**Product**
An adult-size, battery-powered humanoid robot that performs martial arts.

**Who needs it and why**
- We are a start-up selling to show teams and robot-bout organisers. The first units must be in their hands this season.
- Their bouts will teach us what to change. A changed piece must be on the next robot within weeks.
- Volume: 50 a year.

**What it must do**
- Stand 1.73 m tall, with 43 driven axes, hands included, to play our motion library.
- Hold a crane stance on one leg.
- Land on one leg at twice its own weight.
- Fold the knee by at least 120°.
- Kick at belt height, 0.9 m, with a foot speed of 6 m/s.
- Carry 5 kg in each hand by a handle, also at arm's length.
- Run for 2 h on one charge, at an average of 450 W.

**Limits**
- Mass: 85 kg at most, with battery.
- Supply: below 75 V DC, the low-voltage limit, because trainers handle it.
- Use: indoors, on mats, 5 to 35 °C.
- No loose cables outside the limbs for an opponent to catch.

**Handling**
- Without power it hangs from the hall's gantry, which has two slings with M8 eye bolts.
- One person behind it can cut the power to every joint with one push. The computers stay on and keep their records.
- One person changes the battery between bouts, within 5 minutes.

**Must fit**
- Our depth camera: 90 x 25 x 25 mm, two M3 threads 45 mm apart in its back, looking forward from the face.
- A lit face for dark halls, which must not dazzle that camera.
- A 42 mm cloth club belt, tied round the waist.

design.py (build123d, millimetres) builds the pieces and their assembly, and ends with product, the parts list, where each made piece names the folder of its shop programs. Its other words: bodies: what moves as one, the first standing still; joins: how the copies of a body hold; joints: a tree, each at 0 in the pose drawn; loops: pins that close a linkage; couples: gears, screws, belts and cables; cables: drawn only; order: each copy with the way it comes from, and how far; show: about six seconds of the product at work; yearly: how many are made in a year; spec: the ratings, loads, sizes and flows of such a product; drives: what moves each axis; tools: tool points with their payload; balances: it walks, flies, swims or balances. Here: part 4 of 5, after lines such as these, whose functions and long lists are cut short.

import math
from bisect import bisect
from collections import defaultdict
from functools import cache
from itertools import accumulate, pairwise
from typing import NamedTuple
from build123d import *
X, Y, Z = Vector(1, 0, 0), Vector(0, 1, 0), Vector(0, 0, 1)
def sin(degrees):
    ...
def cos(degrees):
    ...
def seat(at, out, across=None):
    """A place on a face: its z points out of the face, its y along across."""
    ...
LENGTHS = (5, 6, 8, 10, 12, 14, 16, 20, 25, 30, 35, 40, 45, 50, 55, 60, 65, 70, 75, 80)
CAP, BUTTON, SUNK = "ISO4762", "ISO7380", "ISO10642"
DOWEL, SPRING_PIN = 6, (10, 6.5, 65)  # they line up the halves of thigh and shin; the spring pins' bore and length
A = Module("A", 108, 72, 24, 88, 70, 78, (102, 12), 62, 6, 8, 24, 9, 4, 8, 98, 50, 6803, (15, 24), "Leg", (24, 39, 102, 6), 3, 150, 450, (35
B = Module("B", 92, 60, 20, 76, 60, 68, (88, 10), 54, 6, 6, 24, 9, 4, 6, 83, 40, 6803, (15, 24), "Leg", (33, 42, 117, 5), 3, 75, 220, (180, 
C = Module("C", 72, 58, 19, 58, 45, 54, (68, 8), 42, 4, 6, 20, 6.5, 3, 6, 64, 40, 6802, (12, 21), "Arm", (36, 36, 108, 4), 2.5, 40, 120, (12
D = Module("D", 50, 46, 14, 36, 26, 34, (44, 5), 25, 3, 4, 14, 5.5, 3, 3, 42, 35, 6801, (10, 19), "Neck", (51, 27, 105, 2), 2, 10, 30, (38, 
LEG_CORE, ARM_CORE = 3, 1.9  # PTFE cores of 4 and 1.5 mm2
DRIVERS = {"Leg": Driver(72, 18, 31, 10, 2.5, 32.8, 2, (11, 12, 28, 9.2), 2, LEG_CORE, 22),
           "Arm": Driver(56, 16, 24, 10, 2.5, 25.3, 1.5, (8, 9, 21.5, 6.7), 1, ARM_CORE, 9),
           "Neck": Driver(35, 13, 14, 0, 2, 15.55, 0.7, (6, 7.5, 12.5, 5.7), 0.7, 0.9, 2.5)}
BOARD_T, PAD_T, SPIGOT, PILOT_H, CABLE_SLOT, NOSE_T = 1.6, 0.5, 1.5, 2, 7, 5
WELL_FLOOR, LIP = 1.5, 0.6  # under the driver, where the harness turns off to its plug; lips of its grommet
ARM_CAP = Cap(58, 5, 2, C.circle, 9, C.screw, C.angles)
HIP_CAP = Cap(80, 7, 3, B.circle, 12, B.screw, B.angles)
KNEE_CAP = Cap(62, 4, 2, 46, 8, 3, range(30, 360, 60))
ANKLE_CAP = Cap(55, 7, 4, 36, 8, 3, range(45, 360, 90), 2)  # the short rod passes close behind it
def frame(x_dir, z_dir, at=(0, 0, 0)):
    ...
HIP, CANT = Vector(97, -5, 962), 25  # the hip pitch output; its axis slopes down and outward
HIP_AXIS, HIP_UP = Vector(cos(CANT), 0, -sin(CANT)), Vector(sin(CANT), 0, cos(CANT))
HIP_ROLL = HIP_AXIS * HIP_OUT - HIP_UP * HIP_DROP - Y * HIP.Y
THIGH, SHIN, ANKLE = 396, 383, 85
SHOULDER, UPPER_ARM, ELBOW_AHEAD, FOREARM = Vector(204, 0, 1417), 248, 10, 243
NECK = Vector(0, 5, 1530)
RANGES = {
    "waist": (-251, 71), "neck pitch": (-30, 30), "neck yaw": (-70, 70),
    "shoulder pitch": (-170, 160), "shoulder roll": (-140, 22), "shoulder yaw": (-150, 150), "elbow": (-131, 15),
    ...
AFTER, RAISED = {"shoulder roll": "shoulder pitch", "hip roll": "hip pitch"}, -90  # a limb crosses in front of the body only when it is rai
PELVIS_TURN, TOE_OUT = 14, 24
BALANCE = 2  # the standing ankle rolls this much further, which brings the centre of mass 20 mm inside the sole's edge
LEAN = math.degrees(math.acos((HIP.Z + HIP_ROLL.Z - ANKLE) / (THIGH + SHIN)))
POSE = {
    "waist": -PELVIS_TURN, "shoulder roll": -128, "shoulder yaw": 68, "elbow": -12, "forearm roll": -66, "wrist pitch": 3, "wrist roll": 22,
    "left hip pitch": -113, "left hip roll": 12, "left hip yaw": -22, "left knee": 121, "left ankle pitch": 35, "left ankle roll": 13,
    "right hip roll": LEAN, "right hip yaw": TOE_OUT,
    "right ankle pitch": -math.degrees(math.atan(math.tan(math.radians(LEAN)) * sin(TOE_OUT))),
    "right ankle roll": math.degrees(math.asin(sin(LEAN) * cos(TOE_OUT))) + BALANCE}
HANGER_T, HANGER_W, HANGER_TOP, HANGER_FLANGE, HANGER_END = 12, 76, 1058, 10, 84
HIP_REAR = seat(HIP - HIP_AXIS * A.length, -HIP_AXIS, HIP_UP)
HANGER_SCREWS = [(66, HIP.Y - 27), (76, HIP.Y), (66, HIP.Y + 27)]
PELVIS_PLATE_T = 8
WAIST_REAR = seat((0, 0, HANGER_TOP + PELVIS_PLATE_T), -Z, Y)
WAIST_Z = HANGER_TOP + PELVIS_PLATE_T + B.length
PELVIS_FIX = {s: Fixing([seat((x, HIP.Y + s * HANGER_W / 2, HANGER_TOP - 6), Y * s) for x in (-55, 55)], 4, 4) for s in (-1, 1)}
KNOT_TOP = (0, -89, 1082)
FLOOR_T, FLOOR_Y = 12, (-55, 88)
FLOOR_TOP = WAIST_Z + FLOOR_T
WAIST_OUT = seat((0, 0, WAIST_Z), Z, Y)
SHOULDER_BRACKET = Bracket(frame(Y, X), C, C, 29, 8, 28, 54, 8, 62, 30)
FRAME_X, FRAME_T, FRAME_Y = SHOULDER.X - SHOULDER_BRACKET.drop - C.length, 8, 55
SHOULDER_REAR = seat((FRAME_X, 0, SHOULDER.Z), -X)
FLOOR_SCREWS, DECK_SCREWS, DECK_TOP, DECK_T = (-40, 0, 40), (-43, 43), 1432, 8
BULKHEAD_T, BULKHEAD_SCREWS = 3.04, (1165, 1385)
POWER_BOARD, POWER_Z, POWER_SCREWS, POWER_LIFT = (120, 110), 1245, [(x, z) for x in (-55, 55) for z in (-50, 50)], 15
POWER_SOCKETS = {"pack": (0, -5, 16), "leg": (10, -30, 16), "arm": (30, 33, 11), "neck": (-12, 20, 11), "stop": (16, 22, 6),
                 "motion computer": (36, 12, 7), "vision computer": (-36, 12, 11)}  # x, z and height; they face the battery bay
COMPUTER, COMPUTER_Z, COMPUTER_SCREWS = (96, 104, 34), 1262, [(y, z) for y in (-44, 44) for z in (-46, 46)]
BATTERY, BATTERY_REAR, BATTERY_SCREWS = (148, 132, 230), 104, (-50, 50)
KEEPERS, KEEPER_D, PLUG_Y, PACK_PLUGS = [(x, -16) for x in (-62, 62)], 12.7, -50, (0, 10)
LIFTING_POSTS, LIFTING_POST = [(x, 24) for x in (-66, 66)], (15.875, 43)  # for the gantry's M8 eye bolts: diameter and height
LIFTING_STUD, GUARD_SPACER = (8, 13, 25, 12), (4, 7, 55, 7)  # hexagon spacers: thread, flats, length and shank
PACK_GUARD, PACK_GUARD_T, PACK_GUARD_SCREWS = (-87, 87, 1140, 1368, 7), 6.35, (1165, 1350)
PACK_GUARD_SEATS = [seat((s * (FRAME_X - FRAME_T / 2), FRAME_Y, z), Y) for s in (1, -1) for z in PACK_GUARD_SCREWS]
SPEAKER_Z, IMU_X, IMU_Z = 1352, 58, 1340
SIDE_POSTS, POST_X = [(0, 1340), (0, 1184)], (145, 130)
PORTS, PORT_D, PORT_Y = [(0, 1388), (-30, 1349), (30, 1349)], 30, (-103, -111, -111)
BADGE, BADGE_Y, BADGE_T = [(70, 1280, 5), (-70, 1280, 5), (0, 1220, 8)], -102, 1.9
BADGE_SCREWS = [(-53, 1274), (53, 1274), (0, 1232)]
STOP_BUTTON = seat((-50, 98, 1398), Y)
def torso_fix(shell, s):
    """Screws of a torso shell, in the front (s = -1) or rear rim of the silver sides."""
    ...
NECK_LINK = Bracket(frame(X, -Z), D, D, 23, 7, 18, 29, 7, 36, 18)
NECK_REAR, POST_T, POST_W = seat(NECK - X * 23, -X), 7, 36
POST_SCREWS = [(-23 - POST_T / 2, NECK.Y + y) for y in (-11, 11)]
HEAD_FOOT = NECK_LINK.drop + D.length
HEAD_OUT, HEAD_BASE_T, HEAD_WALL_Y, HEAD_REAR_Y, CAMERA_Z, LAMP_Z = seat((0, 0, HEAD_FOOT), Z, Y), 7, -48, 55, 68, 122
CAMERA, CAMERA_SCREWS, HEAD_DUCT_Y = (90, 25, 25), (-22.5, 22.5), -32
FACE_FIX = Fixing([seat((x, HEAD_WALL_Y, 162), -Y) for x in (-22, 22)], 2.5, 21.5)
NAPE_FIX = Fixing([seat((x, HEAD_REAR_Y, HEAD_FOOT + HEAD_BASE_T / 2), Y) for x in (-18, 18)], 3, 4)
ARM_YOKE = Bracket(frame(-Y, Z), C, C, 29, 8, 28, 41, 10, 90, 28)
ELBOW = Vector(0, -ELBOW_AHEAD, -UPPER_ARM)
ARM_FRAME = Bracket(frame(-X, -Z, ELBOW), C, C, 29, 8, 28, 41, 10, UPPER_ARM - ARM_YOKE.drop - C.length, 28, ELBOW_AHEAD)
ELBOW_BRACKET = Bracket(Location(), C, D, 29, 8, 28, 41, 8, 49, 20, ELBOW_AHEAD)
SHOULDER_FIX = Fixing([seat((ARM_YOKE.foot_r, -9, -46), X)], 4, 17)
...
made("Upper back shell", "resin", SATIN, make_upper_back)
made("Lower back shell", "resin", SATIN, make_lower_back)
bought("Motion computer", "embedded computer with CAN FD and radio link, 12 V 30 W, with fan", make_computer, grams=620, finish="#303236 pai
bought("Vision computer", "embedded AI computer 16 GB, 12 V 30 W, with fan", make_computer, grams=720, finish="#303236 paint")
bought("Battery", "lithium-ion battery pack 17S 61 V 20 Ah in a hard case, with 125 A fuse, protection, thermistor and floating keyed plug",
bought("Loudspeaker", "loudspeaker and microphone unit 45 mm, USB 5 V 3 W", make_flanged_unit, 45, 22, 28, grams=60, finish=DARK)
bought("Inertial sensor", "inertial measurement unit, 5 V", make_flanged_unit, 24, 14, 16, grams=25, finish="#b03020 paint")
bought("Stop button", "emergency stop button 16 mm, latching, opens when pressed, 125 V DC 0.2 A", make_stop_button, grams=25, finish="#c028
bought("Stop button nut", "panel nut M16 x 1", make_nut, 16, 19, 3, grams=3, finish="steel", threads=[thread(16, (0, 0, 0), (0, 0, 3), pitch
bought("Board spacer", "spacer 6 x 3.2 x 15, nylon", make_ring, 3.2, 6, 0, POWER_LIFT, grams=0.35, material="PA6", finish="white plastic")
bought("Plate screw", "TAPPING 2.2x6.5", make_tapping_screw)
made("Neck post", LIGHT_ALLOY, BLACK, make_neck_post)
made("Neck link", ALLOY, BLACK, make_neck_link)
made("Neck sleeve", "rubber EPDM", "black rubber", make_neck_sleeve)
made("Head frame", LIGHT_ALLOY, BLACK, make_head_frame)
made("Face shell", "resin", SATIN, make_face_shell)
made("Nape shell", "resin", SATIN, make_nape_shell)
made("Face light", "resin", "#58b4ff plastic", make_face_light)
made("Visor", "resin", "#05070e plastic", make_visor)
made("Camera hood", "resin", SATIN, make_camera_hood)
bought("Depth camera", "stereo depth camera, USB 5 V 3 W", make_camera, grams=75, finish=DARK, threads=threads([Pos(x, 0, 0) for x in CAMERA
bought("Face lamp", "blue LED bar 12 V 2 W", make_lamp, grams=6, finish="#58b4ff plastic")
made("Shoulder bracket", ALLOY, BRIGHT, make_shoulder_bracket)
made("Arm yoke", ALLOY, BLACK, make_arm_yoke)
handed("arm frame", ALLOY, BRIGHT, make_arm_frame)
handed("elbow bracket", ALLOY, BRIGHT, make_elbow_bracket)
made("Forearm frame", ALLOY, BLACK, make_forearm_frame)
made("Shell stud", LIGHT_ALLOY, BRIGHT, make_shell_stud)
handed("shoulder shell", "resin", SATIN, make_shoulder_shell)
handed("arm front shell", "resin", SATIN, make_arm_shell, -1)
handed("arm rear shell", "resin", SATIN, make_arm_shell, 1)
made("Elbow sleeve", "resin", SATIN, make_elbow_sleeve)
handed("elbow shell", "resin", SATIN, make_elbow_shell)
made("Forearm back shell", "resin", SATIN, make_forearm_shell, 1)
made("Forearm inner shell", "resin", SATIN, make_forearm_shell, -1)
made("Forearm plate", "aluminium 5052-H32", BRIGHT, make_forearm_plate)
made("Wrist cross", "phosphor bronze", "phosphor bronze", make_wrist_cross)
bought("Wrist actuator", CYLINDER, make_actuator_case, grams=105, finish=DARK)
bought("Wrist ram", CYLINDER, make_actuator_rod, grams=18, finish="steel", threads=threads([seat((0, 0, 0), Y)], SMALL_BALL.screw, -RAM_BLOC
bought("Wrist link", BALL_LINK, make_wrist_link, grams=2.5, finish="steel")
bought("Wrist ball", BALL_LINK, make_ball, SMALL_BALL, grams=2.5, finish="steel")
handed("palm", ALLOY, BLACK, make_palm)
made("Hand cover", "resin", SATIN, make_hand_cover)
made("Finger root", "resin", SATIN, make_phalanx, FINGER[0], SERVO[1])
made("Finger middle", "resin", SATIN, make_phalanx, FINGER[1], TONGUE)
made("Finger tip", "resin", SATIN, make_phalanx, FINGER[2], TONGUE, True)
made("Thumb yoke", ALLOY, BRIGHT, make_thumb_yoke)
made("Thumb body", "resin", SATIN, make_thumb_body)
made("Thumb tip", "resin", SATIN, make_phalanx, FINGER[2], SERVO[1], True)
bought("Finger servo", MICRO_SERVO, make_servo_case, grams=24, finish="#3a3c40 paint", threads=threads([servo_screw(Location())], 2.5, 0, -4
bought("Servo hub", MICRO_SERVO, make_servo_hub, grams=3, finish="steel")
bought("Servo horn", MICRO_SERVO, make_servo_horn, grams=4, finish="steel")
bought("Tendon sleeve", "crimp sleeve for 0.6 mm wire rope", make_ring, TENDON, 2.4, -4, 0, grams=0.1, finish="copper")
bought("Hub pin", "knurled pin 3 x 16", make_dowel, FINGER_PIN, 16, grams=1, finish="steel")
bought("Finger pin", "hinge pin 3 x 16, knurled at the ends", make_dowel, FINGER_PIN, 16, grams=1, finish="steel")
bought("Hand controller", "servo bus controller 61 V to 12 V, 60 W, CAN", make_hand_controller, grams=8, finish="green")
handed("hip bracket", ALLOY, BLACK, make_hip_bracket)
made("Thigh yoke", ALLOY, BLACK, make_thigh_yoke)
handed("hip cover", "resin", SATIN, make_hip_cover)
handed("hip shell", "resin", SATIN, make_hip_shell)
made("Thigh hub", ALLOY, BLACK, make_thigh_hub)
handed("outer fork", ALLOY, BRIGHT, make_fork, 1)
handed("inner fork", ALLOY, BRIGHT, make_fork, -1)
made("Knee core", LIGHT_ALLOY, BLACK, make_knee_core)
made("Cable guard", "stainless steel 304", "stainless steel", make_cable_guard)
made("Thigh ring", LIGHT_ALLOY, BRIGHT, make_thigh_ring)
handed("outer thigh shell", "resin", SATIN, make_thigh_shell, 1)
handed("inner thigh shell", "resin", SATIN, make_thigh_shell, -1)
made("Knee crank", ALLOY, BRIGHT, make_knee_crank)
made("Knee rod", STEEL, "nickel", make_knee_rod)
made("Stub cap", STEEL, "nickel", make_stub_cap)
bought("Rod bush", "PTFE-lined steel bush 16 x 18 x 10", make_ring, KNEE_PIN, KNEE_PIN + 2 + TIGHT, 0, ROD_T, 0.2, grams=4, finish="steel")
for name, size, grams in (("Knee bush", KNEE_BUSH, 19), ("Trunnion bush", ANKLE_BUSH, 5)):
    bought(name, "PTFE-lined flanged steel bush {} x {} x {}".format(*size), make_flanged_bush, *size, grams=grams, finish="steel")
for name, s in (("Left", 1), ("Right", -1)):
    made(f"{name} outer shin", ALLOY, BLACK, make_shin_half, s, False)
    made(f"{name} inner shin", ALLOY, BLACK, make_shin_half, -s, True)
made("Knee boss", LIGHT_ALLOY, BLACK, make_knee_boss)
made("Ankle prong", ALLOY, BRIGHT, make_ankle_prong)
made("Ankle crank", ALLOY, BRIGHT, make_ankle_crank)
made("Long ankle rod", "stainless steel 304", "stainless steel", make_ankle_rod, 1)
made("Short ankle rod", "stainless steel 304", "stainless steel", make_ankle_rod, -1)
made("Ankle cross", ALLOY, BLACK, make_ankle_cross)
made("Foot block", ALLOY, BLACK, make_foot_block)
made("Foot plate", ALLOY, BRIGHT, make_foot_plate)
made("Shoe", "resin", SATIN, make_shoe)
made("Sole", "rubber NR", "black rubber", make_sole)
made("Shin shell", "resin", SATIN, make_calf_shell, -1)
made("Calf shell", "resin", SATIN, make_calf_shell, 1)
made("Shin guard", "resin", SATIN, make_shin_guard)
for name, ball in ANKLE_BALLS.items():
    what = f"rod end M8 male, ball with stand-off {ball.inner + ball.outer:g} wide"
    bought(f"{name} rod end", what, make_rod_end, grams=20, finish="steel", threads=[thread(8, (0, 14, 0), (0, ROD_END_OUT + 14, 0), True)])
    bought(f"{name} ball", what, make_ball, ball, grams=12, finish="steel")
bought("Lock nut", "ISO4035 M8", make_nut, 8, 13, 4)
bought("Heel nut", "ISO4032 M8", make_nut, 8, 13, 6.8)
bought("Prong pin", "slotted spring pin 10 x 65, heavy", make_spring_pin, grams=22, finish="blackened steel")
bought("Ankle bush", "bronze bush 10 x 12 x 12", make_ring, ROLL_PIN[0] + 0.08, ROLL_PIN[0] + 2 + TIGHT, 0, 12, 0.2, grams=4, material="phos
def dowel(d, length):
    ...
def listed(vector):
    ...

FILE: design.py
class Link:
    """A rigid body in the pose. Places are given as for the left side; a link with side = -1 mirrors them."""

    def __init__(self, name, frame, side=1, prefix=""):
        self.name, self.frame, self.side, self.prefix = name, frame, side, prefix

    def seen(self, side, prefix=None):
        return Link(self.name, self.frame, side, self.prefix if prefix is None else prefix)

    def at(self, place):
        return self.frame * (place if self.side > 0 else opposite(place))

    def point(self, p):
        return self.at(Location(Vector(p))).position

    def way(self, v):
        return self.point(v) - self.frame.position

    def within(self, place):
        """The same body, with its places counted from another one and not mirrored."""
        return Link(self.name, self.at(place), 1, self.prefix)

    def put(self, piece, place=Location(), turn=None):
        """Adds a copy. turn: the half turn by which a piece serves the right side too."""
        if piece not in PIECES:
            piece = f"{'Left' if self.side > 0 else 'Right'} {piece}"
        PLACES[piece].append(self.at(place) * (Location((0, 0, 0), turn, 180) if turn is not None and self.side < 0 else Location()))
        BODIES[self.name].append(f"{piece}-{len(PLACES[piece])}")
        return BODIES[self.name][-1]

    def joint(self, name, kind, at, axis, place, **words):
        name = self.prefix + name
        JOINTS.append({"name": name, "type": kind, "on": self.name, "moves": name, "at": listed(self.point(at)), "axis": listed(axis), **words})
        return Link(name, self.at(place), self.side, self.prefix)

    def hinge(self, name, at, axis, kind=None, angle=None, along=0):
        """The next link, turned to its angle in the pose. along: where on the axis its module sits."""
        kind, at = kind or name, Vector(at)
        angle = POSE.get(self.prefix + kind, POSE.get(kind, 0)) if angle is None else angle
        words = {"range": [round(end - angle, 2) for end in RANGES[kind]]} if kind in RANGES else {}
        if kind in AFTER:
            words["after"] = {self.prefix + AFTER[kind]: RAISED - POSE.get(self.prefix + AFTER[kind], 0)}
        return self.joint(name, "hinge", at + axis * along, self.way(axis) * self.side, Location(at) * Location((0, 0, 0), axis, angle), **words)

    def step(self, what, way, travel=60):
        """Puts copies, or a group, in place from that way."""
        put = {"from": listed(self.way(way)), "travel": travel}
        return [what, {"put": ["@" + what["group"]], **put}] if isinstance(what, dict) else [{"put": [what] if isinstance(what, str) else what, **put}]

    def fit(self, piece, way, travel=60, place=Location(), turn=None):
        return self.step(self.put(piece, place, turn), way, travel)

    def group(self, name, first, *steps):
        """What is built aside: a first copy or group, then further steps."""
        start = [first, {"put": ["@" + first["group"]]}] if isinstance(first, dict) else [{"put": [first]}]
        return {"group": f"{self.prefix}{name}", "steps": start + [s for some in steps for s in some]}

    def screws(self, seats, d, grip, bite=None, standard=CAP):
        """A screw on each seat, through grip and at most bite into the thread."""
        length = max(v for v in LENGTHS if v <= grip + (bite or 1.5 * d) + 0.01)
        name, ways = f"{ {CAP: 'Cap', BUTTON: 'Button', SUNK: 'Countersunk'}[standard]} screw M{d:g}x{length}", defaultdict(list)
        bought(name, f"{standard} M{d:g}x{length}", make_screw, standard, d, length)
        for s in seats:
            ways[tuple(listed(Plane(s).z_dir))].append(self.put(name, s * Pos(0, 0, grip)))
        return [s for way, some in ways.items() for s in self.step(some, way, length + 8)]

    def fix(self, fixing):
        return self.screws(fixing.seats, fixing.d, fixing.grip, standard=BUTTON)

    def bolt(self, size, at, grip, standard=CAP):
        """The screw circle of a module's face."""
        return self.screws([at * h for h in size.holes()], size.screw, grip, size.floor - 0.5, standard)

    def cap(self, name, cap, at, grip, bite):
        """A cap on a seat, and its screws through grip more."""
        return self.fit(name, Plane(at).z_dir, 20, at * Pos(0, 0, grip)) + self.screws([at * h for h in cap.holes()], cap.screw, grip + cap.floor, bite, BUTTON)

    def capped_ear(self, b, place=Location()):
        name, cap = ("Hip cap", HIP_CAP) if b.hinge is B else ("Arm cap", ARM_CAP)
        return self.cap(name, cap, place * b.ear, b.thick, b.hinge.floor - 0.5)


def join(a, b, how):
    JOINS.append([a, b, how])


def bearing(number, housing, seat_in, shaft, seat_on, place):
    """The two rings of a ball bearing, each pressed on its piece."""
    rings = [link.put(f"Bearing {number} {ring} ring", link.frame.inverse() * place) for link, ring in ((housing.seen(1), "outer"), (shaft.seen(1), "inner"))]
    join(rings[0], seat_in, "press")
    join(rings[1], seat_on, "press")
    return rings


def drive(joint, by, rated, peak, speed, **words):
    DRIVES.append({"joint": joint, "by": by, "rated": rated, "peak": peak, "speed": speed, "brake": False, **words})


def module(m, parent, rear, child, output, speed=0):
    """Builds a joint module between a seat on the parent and one on the child. Gives its group, and its stator and rotor."""
    case, flange = parent.within(rear * m.rear.inverse()), child.within(output)
    turning = next(j for j in JOINTS if j["name"] == child.name)
    rotor = case.seen(1, "").joint(f"{child.name} rotor", "hinge", (0, 0, 0), turning["axis"], Location())
    housing, cover, stator, ring, race, seal = (case.put(f"{n} {m.name}") for n in ("Housing", "Module cover", "Stator", "Ring gear", "Output bearing", "Output seal"))
    shaft, magnets, sun, front, code = (rotor.put(f"{n} {m.name}") for n in ("Rotor shaft", "Rotor", "Sun gear", "Input bearing", "Rotor encoder ring"))
    carrier, output_code = (flange.put(f"{n} {m.name}") for n in ("Planet carrier", "Output encoder ring"))
    board, socket, plug = (case.put(f"{m.board} {n}", Pos(0, 0, m.board_z)) for n in ("driver board", "driver socket", "harness plug"))
    pin = case.put(dowel(m.dowel, 8), m.rear * Pos(0, m.circle / 2, -5))
    rings = bearing(m.bearing, case, housing, rotor, shaft, case.at(Pos(0, 0, m.hub_z + 1)))
    for a, b, how in ((stator, housing, "glue"), (magnets, shaft, "press"), (sun, shaft, "press"), (front, shaft, "press"), (code, shaft, "glue"), (output_code, carrier, "glue"),
                      (pin, cover, "press"), (socket, board, "solder"), (plug, socket, "press")):
        join(a, b, how)
    COUPLES.append({"follows": rotor.name, "drive": child.name, "ratio": m.ratio, "between": [sun, carrier], "unit": True})
    if speed:
        drive(child.name, [stator, magnets], m.rated, m.peak, speed)
    wire_module(m, case)
    case.prefix = child.name + " "
    driver = case.group("driver", cover, case.step(pin, -Z, 12), case.fit(f"Grommet {m.journal - 3}", -Z, 10, Pos(0, 0, -m.length - PILOT_H)), case.fit(f"{m.board} driver pad", Z, 20, Pos(0, 0, m.floor_z)),
                        case.step(case.group("board", board, case.step(socket, -Z, 5)), Z, 25), case.screws(m.board_holes(), DRIVERS[m.board].screw, BOARD_T, 4.5))
    built = case.group(
        "module", housing, case.step(rings, Z, 40), case.step(shaft, Z, 60), case.step(stator, Z, 50), case.step(magnets, Z, 50), case.step([ring, race, seal, carrier, sun, front], Z, m.length),
        case.step(code, -Z, 10), case.step(output_code, -Z, 10), case.step(driver, -Z, 20), case.screws(m.tie_holes(), m.tie, -m.tie - 0.3, m.tie_length + m.tie + 0.3), case.step(plug, -Z, 15))
    return built, [stator, magnets]


def onto(link, at, built, travel=80):
    """Sets a module against a link's seat."""
    return link.step(built[0], -Plane(at).z_dir, travel)


def solve(miss, low, high):
    """Where miss passes through zero."""
    for _ in range(40):
        middle = (low + high) / 2
        low, high = (middle, high) if miss(middle) * miss(low) > 0 else (low, middle)
    return low


def ball_link(name, start, a, end, b, across):
    """A link between a ball on the body start and one on the body end, at the points a and b of the product."""
    along = (b - a).normalized()
    place = seat(a, across - along * across.dot(along), along)
    link = Link(start.name, Location(), 1, start.prefix).joint(name, "ball", a, across, place, range={"tilt": [-25, 25], "lean": [-25, 25], "turn": [-120, 120]})
    LOOPS.append({"type": "ball", "between": [link.name, end.name], "at": listed(b), "axis": listed(along)})
    return link


# ================================================================ Hand
def servo(parent, place, child, output, child_place=Location()):
    """A micro servo whose output lies in the child's fork: a horn in a printed one, a pinned hub in a metal one."""
    case, hub = parent.put("Finger servo", place, Z), child.put(output, child_place)
    drive(child.name, [case, hub], 0.45, 1.1, 180)
    return [case, hub]


def pinned(link, fork, hub=None, place=Location()):
    pin = link.put("Hub pin" if hub else "Finger pin", place * seat((0, -8, 0), Y))
    for other in (fork, hub) if hub else (fork,):
        join(pin, other, "press")
    return link.step(pin, Plane(place).y_dir, 20)


def string_finger(hand, at, root, middle, tip):
    """The tendon is made fast in the servo's eye, and ends in a sleeve that is crimped on in the fingertip's pocket. It winds onto the servo's nose as the knuckle bends, and so draws the outer joints in.
    The elastic cord on the back has a knot in a pocket of the root and of the tip, is stretched by a third, and straightens them"""
    drum, (a, b), (c, d) = SERVO_NOSE + TENDON / 2, flexor_way(FINGER[0], SERVO[1]), flexor_way(FINGER[1], TONGUE)
    nose = [waypoint(hand, at.position + p, way) for p, way in ((Vector(drum, 0, 9), -Z), (X * drum, -Z), (Vector(cos(25), 0, -sin(25)) * drum, b - a))]
    CABLES.append({"d": TENDON, "finish": "steel", "through": [
        *nose, waypoint(root, a, b - a), waypoint(root, b, b - a), waypoint(middle, c, -Z), waypoint(middle, d, -Z), waypoint(tip, c, -Z), waypoint(tip, (FLEXOR_X, 0, TIP_POCKET[0] - 4), -Z)]})
    marks = [(root, -10), (root, -FINGER[0] - 7), (middle, c.Z - 1), (middle, -FINGER[1] - 7), (tip, c.Z - 1), (tip, TIP_POCKET[0] - 2)]
    CABLES.append({"d": RETURN_CORD, "finish": "black rubber", "through": [waypoint(link, (RETURN_X, RETURN_Y * link.side, z), -Z) for link, z in marks]})


def build_hand(hand):
    palm, steps = hand.put("palm"), []
    *knuckles, swing_seat = servo_seats()
    for name, at in zip(("index", "middle", "ring", "little"), knuckles):
        root = hand.hinge(f"{name} finger", at.position, Y, "finger")
        middle = root.hinge(f"{name} finger middle", (0, 0, -FINGER[0]), Y, "finger")
        tip = middle.hinge(f"{name} finger tip", (0, 0, -FINGER[1]), Y, "finger")
        unit, bones = servo(hand, at, root, "Servo horn"), [root.put("Finger root", turn=Z), middle.put("Finger middle", turn=Z), tip.put("Finger tip", turn=Z)]
        COUPLES.extend({"follows": follower.name, "drive": root.name, "ratio": 0.8, "cable": True} for follower in (middle, tip))
        string_finger(hand, at, root, middle, tip)
        finger = hand.group(f"{name} finger", bones[0], root.step(unit, Z, 25), pinned(root, bones[0], unit[1]), middle.step(bones[1], -Z, 25), pinned(middle, bones[1]), tip.step(bones[2], -Z, 25), pinned(tip, bones[2]),
                            tip.fit("Tendon sleeve", -X, 10, Pos(FLEXOR_X, 0, TIP_POCKET[0])))
        steps += hand.step(finger, X, 30)
    swing = hand.hinge("thumb swing", THUMB_AT, -Z)
    thumb = swing.hinge("thumb", (0, -THUMB_OUT, 0), X)
    tip = thumb.hinge("thumb tip", (0, 0, -THUMB_LENGTH), X)
    quarter = Rot(0, 0, 90)
    yoke, sleeve, end = swing.put("Thumb yoke"), thumb.put("Thumb body", quarter, Z), tip.put("Thumb tip", quarter)
    swinger, bender = servo(hand, swing_seat, swing, "Servo hub"), servo(thumb, quarter * thumb_servos()[1], tip, "Servo horn", quarter)
    lifter = [thumb.put("Finger servo", quarter * thumb_servos()[0], Z), swing.put("Servo hub", Pos(0, -THUMB_OUT, 0) * Rot(0, 90, 0))]
    drive(thumb.name, lifter, 0.45, 1.1, 180)
    base = Pos(0, -THUMB_OUT, 0) * quarter
    built = hand.group(
        "thumb", sleeve, thumb.step(lifter, Z, 30), thumb.step(bender, -Z, 30), thumb.screws([servo_screw(quarter * s) for s in thumb_servos()], 2.5, 1.5, 3.5, BUTTON),
        tip.step(end, -Z, 25), pinned(tip, end, bender[1], quarter), swing.step(yoke, Z, 25), pinned(swing, yoke, lifter[1], base),
        hand.step(swinger, Y, 30), pinned(swing, yoke, swinger[1], Rot(90, 0, 0)))
    hub = hand.put("Hand controller", seat((KNUCKLE.X - SERVO[0] / 2, 7, -47), X, Z))
    join(hub, palm, "glue")
    wire_hand(hand, thumb)
    TOOLS.append({"on": palm, "at": listed(hand.point((-20, 0, -80))), "payload_kg": 5})
    return hand.group("hand", palm, steps, hand.step(built, -Y, 40), hand.screws([servo_screw(s) for s in servo_seats()], 2.5, 3, 3.5), hand.step(hub, X, 30),
                      hand.fit("Hand cover", X, 20, turn=Z), hand.fix(HAND_FIX)), palm


def waypoint(link, p, way):
    return [link.name, listed(link.point(p)), listed(link.way(Vector(way).normalized()))]


# ================================================================ Arm
def build_wrist(forearm, spine):
    cross = forearm.hinge("wrist pitch", (0, 0, -FOREARM), X)
    hand = cross.hinge("wrist roll", (0, 0, 0), Y)
    built, palm = build_hand(hand)
    pins = [forearm.put(dowel(WRIST_PIN, 24), seat((-12, 0, -FOREARM), X)), *[hand.put(dowel(WRIST_PIN, 12), seat((0, s * 8, 0), Y * s)) for s in (1, -1)]]
    for pin, piece in zip(pins, (spine, palm, palm)):
        join(pin, piece, "press")
    before, after = [], []
    for s, name, driven, other in ((1, "rear", cross, hand), (-1, "front", hand, cross)):
        on_hand = seat((WRIST_BALL[0], s * WRIST_BALL[1], WRIST_BALL[2]), Y * s)
        goal = hand.at(on_hand).position
        z = solve(lambda z: (forearm.point((ACTUATOR_X, s * WRIST_BALL[1], z)) - goal).length - WRIST_LINK, -230, -170)
        lying = Pos(ACTUATOR_X, s * SPINE_T / 2, 0) * Rot(0, 0, 90 - 90 * s)
        ram = forearm.joint(f"{name} wrist ram", "slide", (ACTUATOR_X, s * WRIST_BALL[1], z), forearm.way(Z), Location())
        unit, on_ram = [forearm.put("Wrist actuator", lying), ram.put("Wrist ram", lying * Pos(0, 10, z))], seat((ACTUATOR_X, s * WRIST_BALL[1], z), Y * s)
        link = ball_link(f"{name} wrist link", ram, ram.at(on_ram).position, hand, goal, forearm.way(Y))
        drive(driven.name, unit, *((12, 39) if s > 0 else (7, 22)), 300, **{"with": other.name})
        before += forearm.step(unit, Y * s, 30) + forearm.screws([seat((ACTUATOR_X + s * x, s * SPINE_T / 2, z), Y * s) for x, z in ACTUATOR_LUGS], 3, 3, 5, BUTTON)
        after += forearm.step([link.put("Wrist link"), ram.put("Wrist ball", on_ram), hand.put("Wrist ball", on_hand)], Y * s, 20)
        after += [step for link, at, deep in ((ram, on_ram, RAM_BLOCK), (hand, on_hand, WRIST_LUG[1] - WRIST_LUG[0])) for step in link.screws([at], SMALL_BALL.screw, SMALL_BALL.outer, SMALL_BALL.inner + deep, BUTTON)]
    return (before + cross.fit("Wrist cross", -Z, 20) + forearm.step(pins[0], X, 30) + hand.step(built, -Z, 40)
            + hand.step(pins[1], Y, 20) + hand.step(pins[2], -Y, 20) + after), cross, hand


def studs(link, fixing):
    at = fixing.seats[0]
    return link.fit("Shell stud", Plane(at).z_dir, 15, at * Pos(0, 0, fixing.grip)) + link.screws([at], fixing.d, fixing.grip + 2, 6, BUTTON)


def build_arm(torso):
    """Gives the shoulder pitch module, which goes on the side frame, and the steps for the rest."""
    shoulder = torso.hinge("shoulder pitch", SHOULDER, X)
    yoke = shoulder.hinge("shoulder roll", (0, 0, 0), Y)
    arm = yoke.hinge("shoulder yaw", (0, 0, 0), Z, along=-ARM_YOKE.drop - C.length)
    elbow = arm.hinge("elbow", ELBOW, X)
    forearm = elbow.hinge("forearm roll", (0, ELBOW_AHEAD, 0), Z, along=FOREARM_OUT.position.Z)
    pitch = module(C, torso, SHOULDER_REAR, shoulder, SHOULDER_BRACKET.foot, 750)
    flange = torso.put("Shoulder flange", seat((FRAME_X + C.length - 0.7, 0, SHOULDER.Z), X))
    join(flange, f"Ring gear C-{len(PLACES['Ring gear C'])}", "glue")
    roll = module(C, shoulder, SHOULDER_BRACKET.ear, yoke, ARM_YOKE.ear, 750)
    yaw = module(C, yoke, ARM_YOKE.foot, arm, ARM_FRAME.foot, 750)
    bend = module(C, arm, ARM_FRAME.ear, elbow, ELBOW_BRACKET.ear, 750)
    twist = module(D, elbow, ELBOW_BRACKET.foot, forearm, FOREARM_OUT, 860)
    bone, sleeve, spine = arm.put("arm frame"), arm.put("Elbow sleeve"), forearm.put("Forearm frame", turn=Z)
    back, patch = forearm.put("Forearm back shell", turn=Z), forearm.put("Forearm plate", turn=Z)
    join(sleeve, bone, "glue")
    join(patch, back, "glue")
    upper = arm.group("upper arm", yoke.put("Arm yoke"), onto(yoke, ARM_YOKE.foot, yaw), yoke.bolt(C, ARM_YOKE.foot, ARM_YOKE.grip),
                      arm.step(arm.group("arm frame", bone, arm.step(sleeve, Z)), -Z, 30), arm.bolt(C, ARM_FRAME.foot, ARM_FRAME.clamp))
    cuff = arm.group("cuff", elbow.put("elbow bracket"), elbow.fit("elbow shell", -Z, 80), elbow.fix(ELBOW_FIX), onto(elbow, ELBOW_BRACKET.foot, twist), elbow.bolt(D, ELBOW_BRACKET.foot, ELBOW_BRACKET.grip))
    wrist, cross, hand = build_wrist(forearm, spine)
    steps = [
        torso.step(flange, X, 30), shoulder.fit("Shoulder bracket", X, 30, turn=Y), shoulder.bolt(C, SHOULDER_BRACKET.foot, SHOULDER_BRACKET.grip),
        onto(shoulder, SHOULDER_BRACKET.ear, roll), shoulder.capped_ear(SHOULDER_BRACKET), yoke.step(upper, -Y, 90), yoke.capped_ear(ARM_YOKE),
        onto(arm, ARM_FRAME.ear, bend), arm.capped_ear(ARM_FRAME), elbow.step(cuff, X, 100), elbow.capped_ear(ELBOW_BRACKET),
        forearm.step(spine, -Z, 30), forearm.bolt(D, FOREARM_OUT, SPINE_FOOT), wrist,
        yoke.fit("shoulder shell", -Y, 90), studs(yoke, SHOULDER_FIX), yoke.fit("arm front shell", -Y), studs(yoke, ARM_FIX[-1]), yoke.fit("arm rear shell", Y), studs(yoke, ARM_FIX[1]),
        forearm.step(back, X), forearm.fix(FOREARM_FIX[1]), forearm.step(patch, X, 10), forearm.fit("Forearm inner shell", -X, turn=Z), forearm.fix(FOREARM_FIX[-1])]
    wire_arm(torso, shoulder, yoke, arm, elbow, forearm, cross, hand)
    return pitch, [s for some in steps for s in some]


# ================================================================ Leg
def build_ankle_rod(shin, foot, s):
    """The module, crank and rod on side s of the calf."""
    name, motor = "upper ankle" if s > 0 else "lower ankle", ANKLE_MOTORS[s]
    on_foot = seat((s * HEEL_BALL.X, HEEL_BALL.Y, HEEL_BALL.Z), X * s)
    goal, length = foot.at(on_foot).position, ankle_rod_length(s)
    angle = solve(lambda a: (shin.point(motor + Vector(s * ANKLE_BALL_X, ANKLE_CRANK * cos(a), ANKLE_CRANK * sin(a))) - goal).length - length, -80, 80)
    crank = shin.hinge(f"{name} crank", motor, X, angle=angle)
    output, on_crank = seat(X * s * ANKLE_CRANK_X, X * s, -Y), seat((s * ANKLE_BALL_X, ANKLE_CRANK, 0), X * s)
    built = module(C, shin, ankle_rear(s), crank, output)
    link = ball_link(f"{name} rod", crank, crank.at(on_crank).position, foot, goal, shin.way(X))
    far = Pos(0, length, 0) * Rot(0, 0, 180)
    bar = link.put("Long ankle rod" if s > 0 else "Short ankle rod", seat((0, ROD_END_OUT, 0), Y))
    ends = [link.step(link.put("Lock nut", end * seat((0, ROD_END_OUT, 0), -Y, X)), way, 15) + link.step([link.put(f"{kind} rod end", end), owner.put(f"{kind} ball", ball)], way, 25)
            for kind, end, way, owner, ball in (("Crank", Location(), -Y, crank, on_crank), ("Heel", far, Y, foot, on_foot))]
    on_plate = onto(shin, ankle_rear(s), built) + shin.bolt(C, ankle_rear(s), PLATE_T, BUTTON) + crank.fit("Ankle crank", X * s, 20, output) + crank.bolt(C, output, ANKLE_CRANK_T, SUNK)
    fitted = shin.step(shin.group(f"{name} rod", bar, *ends), X * s, 40) + crank.screws([on_crank], 8, ANKLE_BALLS["Crank"].outer, 15, BUTTON)
    return built[1], on_plate, fitted

def build_shin(shin, side):
    """Drives and foot lie alike on both legs. Gives the steps that close the two halves on the knee, and those that follow."""
    cross = shin.hinge("ankle pitch", (0, 0, -SHIN), X)
    foot = cross.hinge("ankle roll", (0, 0, 0), Y)
    halves = {s: shin.put(f"{'Left' if side > 0 else 'Right'} {'outer' if s == side else 'inner'} shin") for s in (1, -1)}
    rods = {s: build_ankle_rod(shin, foot, s) for s in (1, -1)}
    drive(cross.name, rods[1][0], 2 * C.rated, 2 * C.peak, 670, **{"with": foot.name})
    drive(foot.name, rods[-1][0], 45, 135, 750, **{"with": cross.name})
    spider, forks, prongs = cross.put("Ankle cross"), [], []
    for s in (1, -1):
        bush, at = cross.put("Ankle bush", seat((0, s * CROSS_Y, 0), -Y * s)), PRONG * Rot(0, 0, 90 - 90 * s)
        prongs.append(prong := shin.put("Ankle prong", at))
        liner = shin.put("Trunnion bush", at * seat((PRONG_X[0], 0, 0), -X))
        join(bush, spider, "press")
        join(liner, prong, "press")
        forks += cross.step(bush, Y * s, 20) + shin.step(shin.group(f"prong {s}", prong, shin.step(liner, -X * s, 15)), X * s, 30) + shin.cap("Ankle cap", ANKLE_CAP, at * seat((PRONG_X[1], 0, 0), X), 0, 4)
    block, plate, sole, shoe = (foot.put(n) for n in ("Foot block", "Foot plate", "Sole", "Shoe"))
    pin, peg = foot.put(dowel(*ROLL_PIN), seat((0, BLOCK_Y[0] + 1, 0), Y)), shin.put(dowel(DOWEL, 20), seat((-10, *BRIDGE_DOWEL), X))
    sleeves, heel = [shin.put("Prong pin", seat(p, X)) for p in PRONG_HOLES], HEEL_BALL.X + ANKLE_BALLS["Heel"].outer
    for a, b, how in ((sole, plate, "glue"), (shoe, sole, "glue"), (pin, block, "press"), (peg, halves[-1], "press"), *[(a, b, "press") for a in sleeves for b in (*prongs, *halves.values())]):
        join(a, b, how)
    shod = shin.group("foot", block, foot.step(plate, -Z, 20), foot.screws([seat((x, y, BLOCK_Z), -Z) for x, y in BLOCK_SCREWS], 6, FOOT_PLATE_T, 10, SUNK), foot.step(sole, -Z, 20), foot.step(shoe, Z, 100))
    close = [
        shin.step(shin.group("shin right half", halves[-1], shin.step(peg, X, 15), rods[1][1]), -X, 110), shin.step(shin.group("ankle fork", spider, forks, shin.step(sleeves, X, 70)), X, 70),
        shin.step(shin.group("shin left half", halves[1], rods[-1][1]), X, 110),
        shin.screws([seat((0, y, z), X) for y, z in BRIDGE_SCREWS], 6, 33, 12), shin.screws([seat(p + X * PRONG_X[1], X) for p in PRONG_HOLES], 6, PRONG_GRIP, 70)]
    dress = [
        foot.step(shod, -Z, 60), foot.step(pin, -Y, 65), rods[1][2], rods[-1][2],
        foot.screws([seat((-heel, HEEL_BALL.Y, HEEL_BALL.Z), X)], 8, 2 * heel), foot.fit("Heel nut", -X, 15, seat((-heel, HEEL_BALL.Y, HEEL_BALL.Z), -X)), shin.fit("Shin guard", -Y, 30, PRONG), shin.fix(GUARD_FIX),
        shin.fit("Shin shell", -Y, 80), shin.fix(CALF_FIX), [{"put": [shin.put("Calf shell")], "path": [listed(shin.way(v)) for v in (Y * 20, (0, 30, -80), Y * 30)]}], shin.fix(CALF_REAR_FIX)]
    return [s for some in close for s in some], [s for some in dress for s in some]


def build_knee_rod(crank, shin, name, pin, bent):
    link, middle = crank.hinge(f"{name} knee rod", pin, X, angle=-bent, along=-ROD_FACE - ROD_T / 2), pin - X * (ROD_FACE + ROD_T / 2)
    LOOPS.append({"between": [link.name, shin.name], "at": listed(shin.point(middle)), "axis": listed(shin.way(X))})
    eye, stub = seat(X * -ROD_FACE, -X, Z), seat(pin - X * (CRANK_X + CRANK_T + STUB_LENGTH), -X)
    bar, bushes = link.put("Knee rod", eye), [link.put("Rod bush", eye * Pos(0, y, 0)) for y in (0, -KNEE_ROD)]
    for bush in bushes:
        join(bush, bar, "press")
    return link.step(link.group(f"{name} knee rod", bar, link.step(bushes, -X, 15)), -X, 40) + crank.fit("Stub cap", -X, 30, stub) + crank.screws([stub], 4, STUB_CAP[1], 11, SUNK)


def build_leg(pelvis, torso):
    """Gives the hip pitch module, which goes on its hanger, and the steps for the rest."""
    hip = pelvis.hinge("hip pitch", HIP, HIP_AXIS)
    yoke = hip.hinge("hip roll", HIP_ROLL, Y)
    thigh = yoke.hinge("hip yaw", (0, 0, 0), Z, along=HUB_OUT.position.Z)
    shin, bent = thigh.hinge("knee", (0, 0, -THIGH), X), POSE.get(pelvis.prefix + "knee", 0)
    crank = thigh.hinge("knee crank", KNEE_MOTOR, X, angle=bent)
    rods = build_knee_rod(crank, shin, "front", LEVER, bent) + build_knee_rod(crank, shin, "rear", -LEVER, bent)
    pitch = module(A, pelvis, HIP_REAR, hip, HIP_BRACKET.foot, 860)
    roll = module(B, hip, HIP_BRACKET.ear, yoke, THIGH_YOKE.ear, 900)
    yaw = module(B, yoke, THIGH_YOKE.foot, thigh, HUB_OUT, 900)
    knee = module(A, thigh, KNEE_REAR, crank, KNEE_OUT)
    drive(shin.name, knee[1], A.rated, A.peak, 860)
    close, dress = build_shin(shin.seen(1), shin.side)
    forks, core, guard = {1: thigh.put("outer fork"), -1: thigh.put("inner fork")}, thigh.put("Knee core"), thigh.put("Cable guard", Pos(0, GUARD_Y, GUARD_Z[1]))
    ring, arm, hub = thigh.put("Thigh ring"), crank.put("Knee crank", KNEE_OUT), thigh.put("Thigh hub")
    rings = {s: thigh.put("Knee bush", seat((s * KNEE_SEAT, 0, -THIGH), X * s)) for s in (1, -1)}
    pins = [thigh.put(dowel(DOWEL, 30), seat((-15, y, z), X)) for y, z in CORE_DOWELS]
    pegs = {s: [thigh.put(dowel(DOWEL, 16), seat((s * (HUB_X - 8), y, HUB_Z), X * s)) for y in HUB_DOWELS] for s in (1, -1)}
    for a, b, how in ((guard, core, "glue"), (ring, forks[1], "glue"), (rings[1], forks[1], "press"), (rings[-1], forks[-1], "press"), *[(p, core, "press") for p in pins], *[(p, hub, "press") for p in pegs[1] + pegs[-1]]):
        join(a, b, how)
    outer = thigh.group("outer fork", forks[1], onto(thigh, KNEE_REAR, knee), thigh.bolt(A, KNEE_REAR, 4), crank.step(arm, -X, 20), crank.bolt(A, KNEE_OUT, CRANK_T, SUNK))
    boss = knee_face(-1, CRANK_X + CRANK_T)
    fork = thigh.group(
        "fork", outer, thigh.step(thigh.group("knee core", core, thigh.step(pins, X, 30), thigh.step(guard, Z, 30)), -X, 30), thigh.step(forks[-1], -X),
        thigh.screws([seat((FORK_SLIT, y, z), X) for y, z in CORE_SCREWS], 5, 12, 28), thigh.step(rings[1], X, 20), thigh.step(rings[-1], -X, 20), close, rods, thigh.step(ring, Z, 90))
    leg = thigh.group(
        "leg", yoke.put("Thigh yoke"), onto(yoke, THIGH_YOKE.foot, yaw), yoke.bolt(B, THIGH_YOKE.foot, THIGH_YOKE.grip), thigh.step(hub, -Z, 20), thigh.bolt(B, HUB_OUT, HUB_T - 6.5),
        thigh.step(fork, -Z, 30), thigh.step(pegs[1], X, 20), thigh.step(pegs[-1], -X, 20), thigh.screws([seat((s * HUB_X, y, HUB_Z), X * s) for s in (1, -1) for y in HUB_SCREWS], 6, FORK_PLATE, 8, BUTTON),
        shin.fit("Knee boss", -X, 30, boss), shin.screws([boss * h for h in BOSS_SCREWS], 3, BOSS_LIFT - 0.5, 7),
        shin.cap("Knee cap", KNEE_CAP, boss * Pos(0, 0, BOSS_LIFT + BOSS_T), 0, 3), shin.cap("Knee cap", KNEE_CAP, knee_face(1, PLATE_X), 0, 6), dress,
        thigh.fit("outer thigh shell", X, 80), thigh.fix(THIGH_FIX[1]), thigh.fit("inner thigh shell", -X, 80), thigh.fix(THIGH_FIX[-1]))
    steps = [hip.fit("hip bracket", HIP_AXIS, 30, HIP_BRACKET.place), hip.bolt(A, HIP_BRACKET.foot, HIP_BRACKET.grip), onto(hip, HIP_BRACKET.ear, roll), hip.bolt(B, HIP_BRACKET.ear, HIP_BRACKET.thick),
             hip.fit("hip cover", Y, 30, HIP_BRACKET.place), hip.screws([HIP_BRACKET.place * at for at in HIP_COVER_FIX.seats], HIP_COVER_FIX.d, HIP_COVER_FIX.grip, standard=BUTTON),
             yoke.step(leg, -Y, 120), yoke.capped_ear(THIGH_YOKE), yoke.fit("hip shell", -Y, 100), yoke.fix(HIP_FIX)]
    wire_leg(torso, pelvis, hip, yoke, thigh, shin.seen(1))
    return pitch, [s for some in steps for s in some]


# ================================================================ Head, torso and pelvis
def build_head(torso):
    """Gives the deck with the neck's drives, and the steps for sleeve and head."""
    neck = torso.hinge("neck pitch", NECK, X)
    head = neck.hinge("neck yaw", (0, 0, 0), Z, along=HEAD_FOOT)
    pitch, yaw = module(D, torso, NECK_REAR, neck, NECK_LINK.ear, 400), module(D, neck, NECK_LINK.foot, head, HEAD_OUT, 400)
    deck, sleeve, skull = torso.put("Deck"), torso.put("Neck sleeve", Pos(0, NECK.Y, 0)), head.put("Head frame")
    face, light, visor, lamp = head.put("Face shell"), head.put("Face light"), head.put("Visor"), head.put("Face lamp", seat((0, HEAD_WALL_Y, LAMP_Z), -Y))
    hood = head.put("Camera hood")
    for a, b in ((sleeve, deck), (light, face), (visor, light), (lamp, skull), (hood, skull)):
        join(a, b, "glue")
    nape, keepers, posts = head.put("Nape shell"), [Pos(x, y, DECK_TOP - DECK_T) for x, y in KEEPERS], [seat((x, y, DECK_TOP), -Z) for x, y in LIFTING_POSTS]
    link = torso.group("neck link", neck.put("Neck link"), onto(neck, NECK_LINK.foot, yaw), neck.bolt(D, NECK_LINK.foot, NECK_LINK.grip))
    built = torso.group(
        "neck", deck, torso.fit("Neck post", Z, 20), torso.screws([seat((x, y, DECK_TOP), -Z) for x, y in POST_SCREWS], 4, DECK_T, 8),
        torso.step([torso.put("Battery keeper", at) for at in keepers], -Z, 10), torso.screws(keepers, 5, DECK_T, 8, BUTTON),
        torso.step([torso.put("Lifting post", Pos(at.position)) for at in posts], Z, 10), torso.screws(posts, 8, DECK_T, 12, BUTTON),
        onto(torso, NECK_REAR, pitch), torso.bolt(D, NECK_REAR, POST_T), neck.step(link, X), neck.bolt(D, NECK_LINK.ear, NECK_LINK.thick))
    eyes = head.group("head frame", skull, head.step(lamp, -Y, 10), head.fit("Depth camera", -Y, 20, seat((0, HEAD_WALL_Y, CAMERA_Z), -Y)),
                      head.screws([seat((x, HEAD_WALL_Y, CAMERA_Z), Y) for x in CAMERA_SCREWS], 3, 8, 4), head.step(hood, -Y, 30))
    steps = [torso.step(sleeve, Z, 200), head.step(eyes, Z, 40), head.bolt(D, HEAD_OUT, HEAD_BASE_T),
             head.step(face, -Y, 120), head.fix(FACE_FIX), head.step(light, -Y, 70), head.step(visor, -Y, 60), head.step(nape, Y, 100), head.fix(NAPE_FIX)]
    wire_head(torso, neck, head)
    return built, [s for some in steps for s in some]


def build_torso(torso):
    frames, arms, flanks = [], [], []
    for s, prefix, computer in ((1, "left ", "Motion computer"), (-1, "right ", "Vision computer")):
        side = torso.seen(s, prefix)
        pitch, arm = build_arm(side)
        box = seat((FRAME_X, 0, COMPUTER_Z), X)
        frames.append(side.group("side frame", side.put("Side frame", turn=Z), onto(side, SHOULDER_REAR, pitch), side.bolt(C, SHOULDER_REAR, FRAME_T, SUNK),
                                 side.fit(computer, X, 20, box), side.screws([box * Pos(*p) for p in COMPUTER_SCREWS], 3, 3, 7)))
        arms += arm
        flanks += side.step([side.put(f"{n} side post", seat((FRAME_X, *p), X)) for n, p in zip(("Upper", "Lower"), SIDE_POSTS)], X, 20)
        flanks += side.fit("Torso side" if s > 0 else "torso side", X, 70) + [step for p, x in zip(SIDE_POSTS, POST_X) for step in side.screws([seat((FRAME_X, *p), X)], 6, x + 3 - FRAME_X, 8, BUTTON)]
    neck, head = build_head(torso)
    front = lambda x, z, lift=0: seat((x, -FRAME_Y - BULKHEAD_T - lift, z), -Y)
    sensor = front(IMU_X, IMU_Z) * Rot(0, 0, 90)
    cage = torso.group(
        "torso frame", torso.put("Torso floor"), torso.step(frames[0], Z, 30), torso.step(frames[1], Z, 30),
        torso.screws([seat((s * (FRAME_X - FRAME_T / 2), y, FLOOR_TOP), -Z) for s in (1, -1) for y in FLOOR_SCREWS], 5, FLOOR_T, 8))
    steps = torso.step(cage, Z, 30) + torso.bolt(B, WAIST_OUT, FLOOR_T - 6.5) + torso.step(neck, Z, 40)
    steps += torso.screws([seat((s * (FRAME_X - FRAME_T), y, DECK_TOP - DECK_T / 2), X * s) for s in (1, -1) for y in DECK_SCREWS], 4, FRAME_T, 8)
    steps += torso.fit("Bulkhead", -Y, 20) + torso.screws([seat((s * (FRAME_X - FRAME_T / 2), -FRAME_Y, z), -Y) for s in (1, -1) for z in BULKHEAD_SCREWS], 4, BULKHEAD_T, 7, BUTTON)
    posts = [front(x, POWER_Z + z) for x, z in POWER_SCREWS]
    face = front(0, POWER_Z, POWER_LIFT + BOARD_T)
    board, receiver = torso.put("Power board", face * Rot(0, 180, 0)), torso.put("Radio stop receiver", face)
    join(receiver, board, "solder")
    steps += torso.step([torso.put("Board spacer", p) for p in posts], -Y, 10) + torso.step(torso.group("power board", board, torso.step(receiver, -Y, 5)), -Y, 20) + torso.screws(posts, 3, POWER_LIFT + BOARD_T, 3.5)
    for piece, at, spread in (("Loudspeaker", front(0, SPEAKER_Z), 28), ("Inertial sensor", sensor, 16)):
        steps += torso.fit(piece, -Y, 20, at) + torso.screws([at * Pos(x, 0, 0) for x in (spread, -spread)], 3, 3, 3)
    chest, ribs = torso.put("Chest shell"), torso.put("Rib shell")
    ports = [torso.put("Chest port", seat((x, y, z), -Y)) for (x, z), y in zip(PORTS, PORT_Y)]
    for port in ports:
        join(port, chest, "glue")
    badge = [torso.put("Plate screw", seat((x, BADGE_Y - BADGE_T, z), -Y)) for x, z in BADGE_SCREWS]
    back = torso.group("upper back", torso.put("Upper back shell"), torso.fit("Stop button", Y, 40, STOP_BUTTON * Pos(0, 0, -6)), torso.fit("Stop button nut", -Y, 25, STOP_BUTTON * Pos(0, 0, -13)))
    shells = [torso.fit("Belly shell", -Y), torso.fix(torso_fix("belly", -1)), torso.step(ribs, -Y), torso.fix(torso_fix("ribs", -1)), torso.fit("Chest plate", -Y, 15), torso.step(badge, -Y, 15),
              torso.step(chest, -Y, 130), torso.fix(torso_fix("chest", -1)), torso.step(ports, -Y, 20), torso.fit("Lower back shell", Y), torso.fix(LOWER_BACK_FIX), torso.step(back, Y, 110), torso.fix(torso_fix("chest", 1)),
              torso.step([torso.put("Lifting stud", Pos(x, y, DECK_TOP + LIFTING_POST[1])) for x, y in LIFTING_POSTS], Z, 40), torso.step([torso.put("Guard spacer", at) for at in PACK_GUARD_SEATS], Y, 70),
              torso.fit("Battery", Y, 150), torso.screws([seat((x, FLOOR_Y[1], FLOOR_TOP - FLOOR_T / 2), Y) for x in BATTERY_SCREWS], 5, 6, 8),
              torso.fit("Pack guard", Y, 30), torso.screws([at * Pos(0, 0, GUARD_SPACER[2]) for at in PACK_GUARD_SEATS], 4, PACK_GUARD_T, standard=BUTTON)]
    wire_torso(torso)
    return steps + flanks + arms + head + [s for some in shells for s in some]


def stance():
    """The place of the pelvis: turned, and tilted about the standing foot's roll axis."""
    turn, leg = Rot(0, 0, PELVIS_TURN), Pos(HIP + HIP_ROLL) * Rot(0, LEAN, 0) * Rot(0, 0, TOE_OUT) * Pos(0, 0, -THIGH - SHIN)
    ankle = turn * opposite(leg) * Rot(POSE["right ankle pitch"], 0, 0)
    return ankle * Rot(0, -BALANCE, 0) * ankle.inverse() * turn


def build_robot():
    pelvis = Link("pelvis", stance())
    plate = pelvis.put("Pelvis plate")
    torso = pelvis.hinge("waist", (0, 0, 0), Z, along=WAIST_Z)
    steps = [{"put": [plate]}] + onto(pelvis, WAIST_REAR, module(B, pelvis, WAIST_REAR, torso, WAIST_OUT, 700)) + pelvis.bolt(B, WAIST_REAR, PELVIS_PLATE_T)
    legs = []
    for s, prefix in ((1, "left "), (-1, "right ")):
        side = pelvis.seen(s, prefix)
        pitch, leg = build_leg(side, torso.seen(s))
        hanger = side.group("hip", side.put("Hip hanger", Pos(0, HIP.Y - HIP.Y * s, 0), Z), onto(side, HIP_REAR, pitch), side.bolt(A, HIP_REAR, HANGER_T))
        steps += side.step(hanger, X, 120) + side.screws([Pos(x, y, HANGER_TOP) for x, y in HANGER_SCREWS], 6, PELVIS_PLATE_T, 9)
        legs += leg
    steps += pelvis.fit("Pelvis shield", -Y, 100) + pelvis.fix(PELVIS_FIX[-1]) + pelvis.fit("Pelvis seat", Y, 100) + pelvis.fix(PELVIS_FIX[1]) + legs + build_torso(torso)
    belt = pelvis.put("Belt")
    tails = pelvis.joint("belt tails", "hinge", KNOT_TOP, pelvis.way(-X), Location(), flexes="Belt tails-1", range=[0, 60])
    return steps + [{"put": [belt, tails.put("Belt tails")], "in_place": "tied"}]


# ================================================================ Cables
# Rails, all from the 61 V (71.4 V full) 20 Ah pack with its 125 A fuse, through the power board:
#   61 V drives, 80 A, 260 A for the 0.3 s of a jump: switched by transistors that the stop button's loop or the radio stop opens.
#     PTFE cores and a CAN FD pair run down each leg to its last drive (2 x 4 mm2, slow 50 A fuse; 130 A in a kick warms them by 2 K),
#     down each arm to the hand (2 x 1.5 mm2, slow 20 A fuse, 50 A in a punch) and up the neck (2 x 0.25 mm2, 4 A).
#     A limb's harness is a chain of leads from plug to plug. Their crimped contacts pass the wire tubes bare and are then latched in the plug, so a module comes off without cutting.
#     Each module's driver reads both encoders and feeds its stator: 22 A rated and 66 A peak in the legs and waist, 9 and 27 A in arms and ankles,
#     2.5 and 7.5 A in neck and forearms. Hip pitch and knee weaken the field above half their speed. The joints have no brakes.
#     The two wrist actuators take 1.5 A rated and 5 A peak from the arm's harness.
#   12 V, 5 A: from each hand's controller, which takes 61 V from the arm's harness, to the seven servos.
#   12 V, 2 x 3.3 A: from the power board to both computers with their fans, and up the neck to the camera's plug, where two leads go on to the face lamp. It stays on at a stop.
#   5 V, 2 A: from the motion computer to the inertial sensor, and from the vision computer to loudspeaker and camera (USB).
# Two-way plugs at the power board: JST XH on the limbs' CAN pairs, JST PH on the stop button's loop, JST VH on the vision computer's 12 V.
COMPUTER_CABLE, NECK_CABLE, LEAD, SERVO_LEAD, SIGNAL, PACK_LEAD = 3, 2.5, 1.5, 1, 0.8, 4
BOARD_Y, DUCT_Y, SIDE_DUCT_Y = -FRAME_Y - BULKHEAD_T - POWER_LIFT, -42, -31


def cable(d, *runs):
    """A cable over runs (link, corners), bent round each corner at three diameters."""
    through = []
    for link, corners in runs:
        points = [Vector(p) for p in corners]
        marks = [(points[0], points[1] - points[0])]
        for a, b, c in zip(points, points[1:], points[2:]):
            u, v = (b - a).normalized(), (c - b).normalized()
            reach = 3 * d * math.tan(math.radians(u.get_angle(v) / 2))
            marks += [(b - u * reach, u), (b + v * reach, v)]
        marks.append((points[-1], points[-1] - points[-2]))
        through += [waypoint(link, *mark) for k, mark in enumerate(marks) if k == 0 or (mark[0] - marks[k - 1][0]).length > 0.5]
    CABLES.append({"d": d, "finish": "black rubber", "through": through})


def abreast(d, corners, aside):
    """Each corner of a way, with the step from there to one of two cores that start side by side along aside."""
    points, steps, aside = [Vector(p) for p in corners], [], Vector(aside)
    ways = [(b - a).normalized() for a, b in pairwise(points)]
    for u, v in zip(ways[:1] + ways, ways + ways[-1:]):
        aside = (aside - u * aside.dot(u)).normalized() * (d / 2 + 0.02)
        aside -= u * (aside.dot(u + v) / u.dot(u + v))
        steps.append(aside)
    return list(zip(points, steps))


def harness(d, *runs):
    """Two cores over runs (link, corners abreast); from run to run they twist the shorter way."""
    cores, last = ([], []), Vector()
    for link, way in runs:
        turn = -1 if link.way(way[0][1]).dot(last) < 0 else 1
        last = link.way(way[-1][1]) * turn
        for s, core in zip((turn, -turn), cores):
            core.append((link, [p + step * s for p, step in way]))
    for core in cores:
        cable(d, *core)


def wire_module(m, case):
    """The supply cores and the CAN pair turn off in the well, to the module's plug."""
    b = DRIVERS[m.board]
    z, end = WELL_FLOOR + LIP + b.core / 2 + 0.1 - m.length, b.socket[1] / 2 - b.socket[2]
    for s, d in ((-1, b.core), (0, SIGNAL), (1, b.core)):
        cable(d, (case, [(s * (b.core + SIGNAL) / 2, y, z) for y in (-b.core, end)]))


def bracket_way(b, d, out=0):
    """From the hinge module's wire tube, down the ear's slot and over the foot into the other module."""
    x, z = b.inner + b.thick - d / 2 - 0.1 + out, d / 2 + max(0.8, d / 2) - b.top
    if b.y > b.foot_r:
        root = Vector(0, b.y, -b.top).normalized() * (b.hinge.d / 2 + 12)
        middle = [root + X * x, root + X * (x - 30), (b.x, b.y, 13 - b.top)]
    else:
        middle = [(x, -b.y * z / b.top, z), (b.x, b.y, z)]
    return [(b.place * Location(Vector(p))).position for p in ((b.inner - 5, 0, 0), (x, 0, 0), *middle, (b.x, b.y, -b.drop - 5))]


def through_bracket(b, d):
    return abreast(d, bracket_way(b, d), Plane(b.ear).x_dir)


def from_board(socket, y=DUCT_Y):
    x, z, high = POWER_SOCKETS[socket]
    return [(x, depth, POWER_Z + z) for depth in (BOARD_Y + high, y)]


def wire_hand(hand, thumb):
    face = KNUCKLE.X - SERVO[0] / 2 + 6
    for k, (y, start) in enumerate(zip(FINGER_Y, (3, 6, 1, 12))):
        x = face + 4 + 2 * k
        cable(SERVO_LEAD, (hand, [(face, start, -48), (x, start, -48), (x, start, -58.5), (x, y, -58.5), (x, y, KNUCKLE.Z + SERVO[2])]))
    cable(SERVO_LEAD, (hand, [(face, 0, -43), (12, 0, -43), (12, -14, THUMB_AT.Z), (12, THUMB_AT.Y + SERVO[2], THUMB_AT.Z)]))
    cable(SERVO_LEAD, (hand, [(face, 9, THUMB_LEAD), (PALM_X[1] + 1, 9, THUMB_LEAD), (PALM_X[1] + 1, -44, THUMB_LEAD)]),
          (thumb, [(15, 0, -20), (15, 0, -THUMB_LENGTH / 2), (0, 0, -THUMB_LENGTH / 2)]))
    cable(SERVO_LEAD, (thumb, [(0, 0, -SERVO[2]), (0, 0, SERVO[2] - THUMB_LENGTH)]))


def wire_arm(torso, shoulder, yoke, arm, elbow, forearm, cross, hand):
    """The cores part round the forearm's spine, and slide in two holes of the wrist cross."""
    d, top = ARM_CORE, FOREARM_OUT.position.Z
    parted = lambda *rows: [(Vector(x, 0, z), Y * y) for x, y, z in rows]
    harness(d, (torso, abreast(d, [*from_board("arm"), (30, DUCT_Y, SHOULDER.Z), (40, 0, SHOULDER.Z), (FRAME_X + 5, 0, SHOULDER.Z)], X)),
            (shoulder, through_bracket(SHOULDER_BRACKET, d)[::-1]), (yoke, through_bracket(ARM_YOKE, d)), (arm, through_bracket(ARM_FRAME, d)[::-1]), (elbow, through_bracket(ELBOW_BRACKET, d)),
            (forearm, parted((0, 1, top + 5), (0, 1, top - 10), (7, 8, top - 22), (7, 8, -200), (0, 7, -214), (0, 7, -222))), (cross, parted((0, CROSS_DUCT_Y, 7), (0, CROSS_DUCT_Y, -7))),
            (hand, parted((8, 1, -21), (8, 1, -30), (4, 1, -38))))
    for s in (1, -1):
        cable(LEAD, (forearm, [(0, s * d, top - 12), (-1, s * 16, top - 12), (-1, s * 16, ACTUATOR_TOP)]))


def wire_leg(torso, pelvis, hip, yoke, thigh, shin):
    """The knee module hangs on a spur, which is crimped on under the hub."""
    d, x, floor, hub, outside = LEG_CORE, LEG_CORE / 2 + 0.05, FLOOR_TOP - 3.5, HUB_Z - 3.5, HUB_X + FORK_PLATE + 1.8
    slot, wall, (upper, lower) = PLATE_X - 3, -PLATE_X - PLATE_T - 3.5, ANKLE_MOTORS.values()
    harness(d, (torso, abreast(d, [*from_board("leg"), (x, DUCT_Y, floor), (x, 0, floor), (x, 0, WAIST_Z - 6)], Z)),
            (pelvis, abreast(d, [(x, 0, HANGER_TOP + 14), (x, 0, HANGER_TOP - 10), HIP - HIP_AXIS * ((HIP.X - x) / HIP_AXIS.X), HIP - HIP_AXIS * (A.length - 5)], Y)),
            (hip, through_bracket(HIP_BRACKET, d)[::-1]), (yoke, through_bracket(THIGH_YOKE, d)),
            (thigh, abreast(d, [(0, 0, hub + 16), (0, 0, hub), (0, -46, hub), (0, -58, -165), (0, -58, -212), (0, GUARD_Y, -247),
                                (0, GUARD_Y, GUARD_Z[1] - 9), (0, -10, GUARD_Z[1] - 10), (0, 0, -THIGH), (12 * thigh.side, 0, -THIGH)], X)),
            (shin, abreast(d, [(20, 0, 0), (slot, 0, 0), SHIN_GROOVE + X * slot, upper + X * slot, upper + X * (slot - 14)], X.cross(SHIN_GROOVE))),
            (shin, abreast(d, [upper + X * (wall + 14), upper + X * wall, (wall, -25, -119), lower + X * wall, lower + X * (PLATE_X - 4)], Y - Z * 2)))
    harness(d, (thigh, abreast(d, [(d, -48, -140), (outside, -48, -140), KNEE_MOTOR + X * outside, KNEE_MOTOR + X * (HUB_X - 5)], Y + Z)))
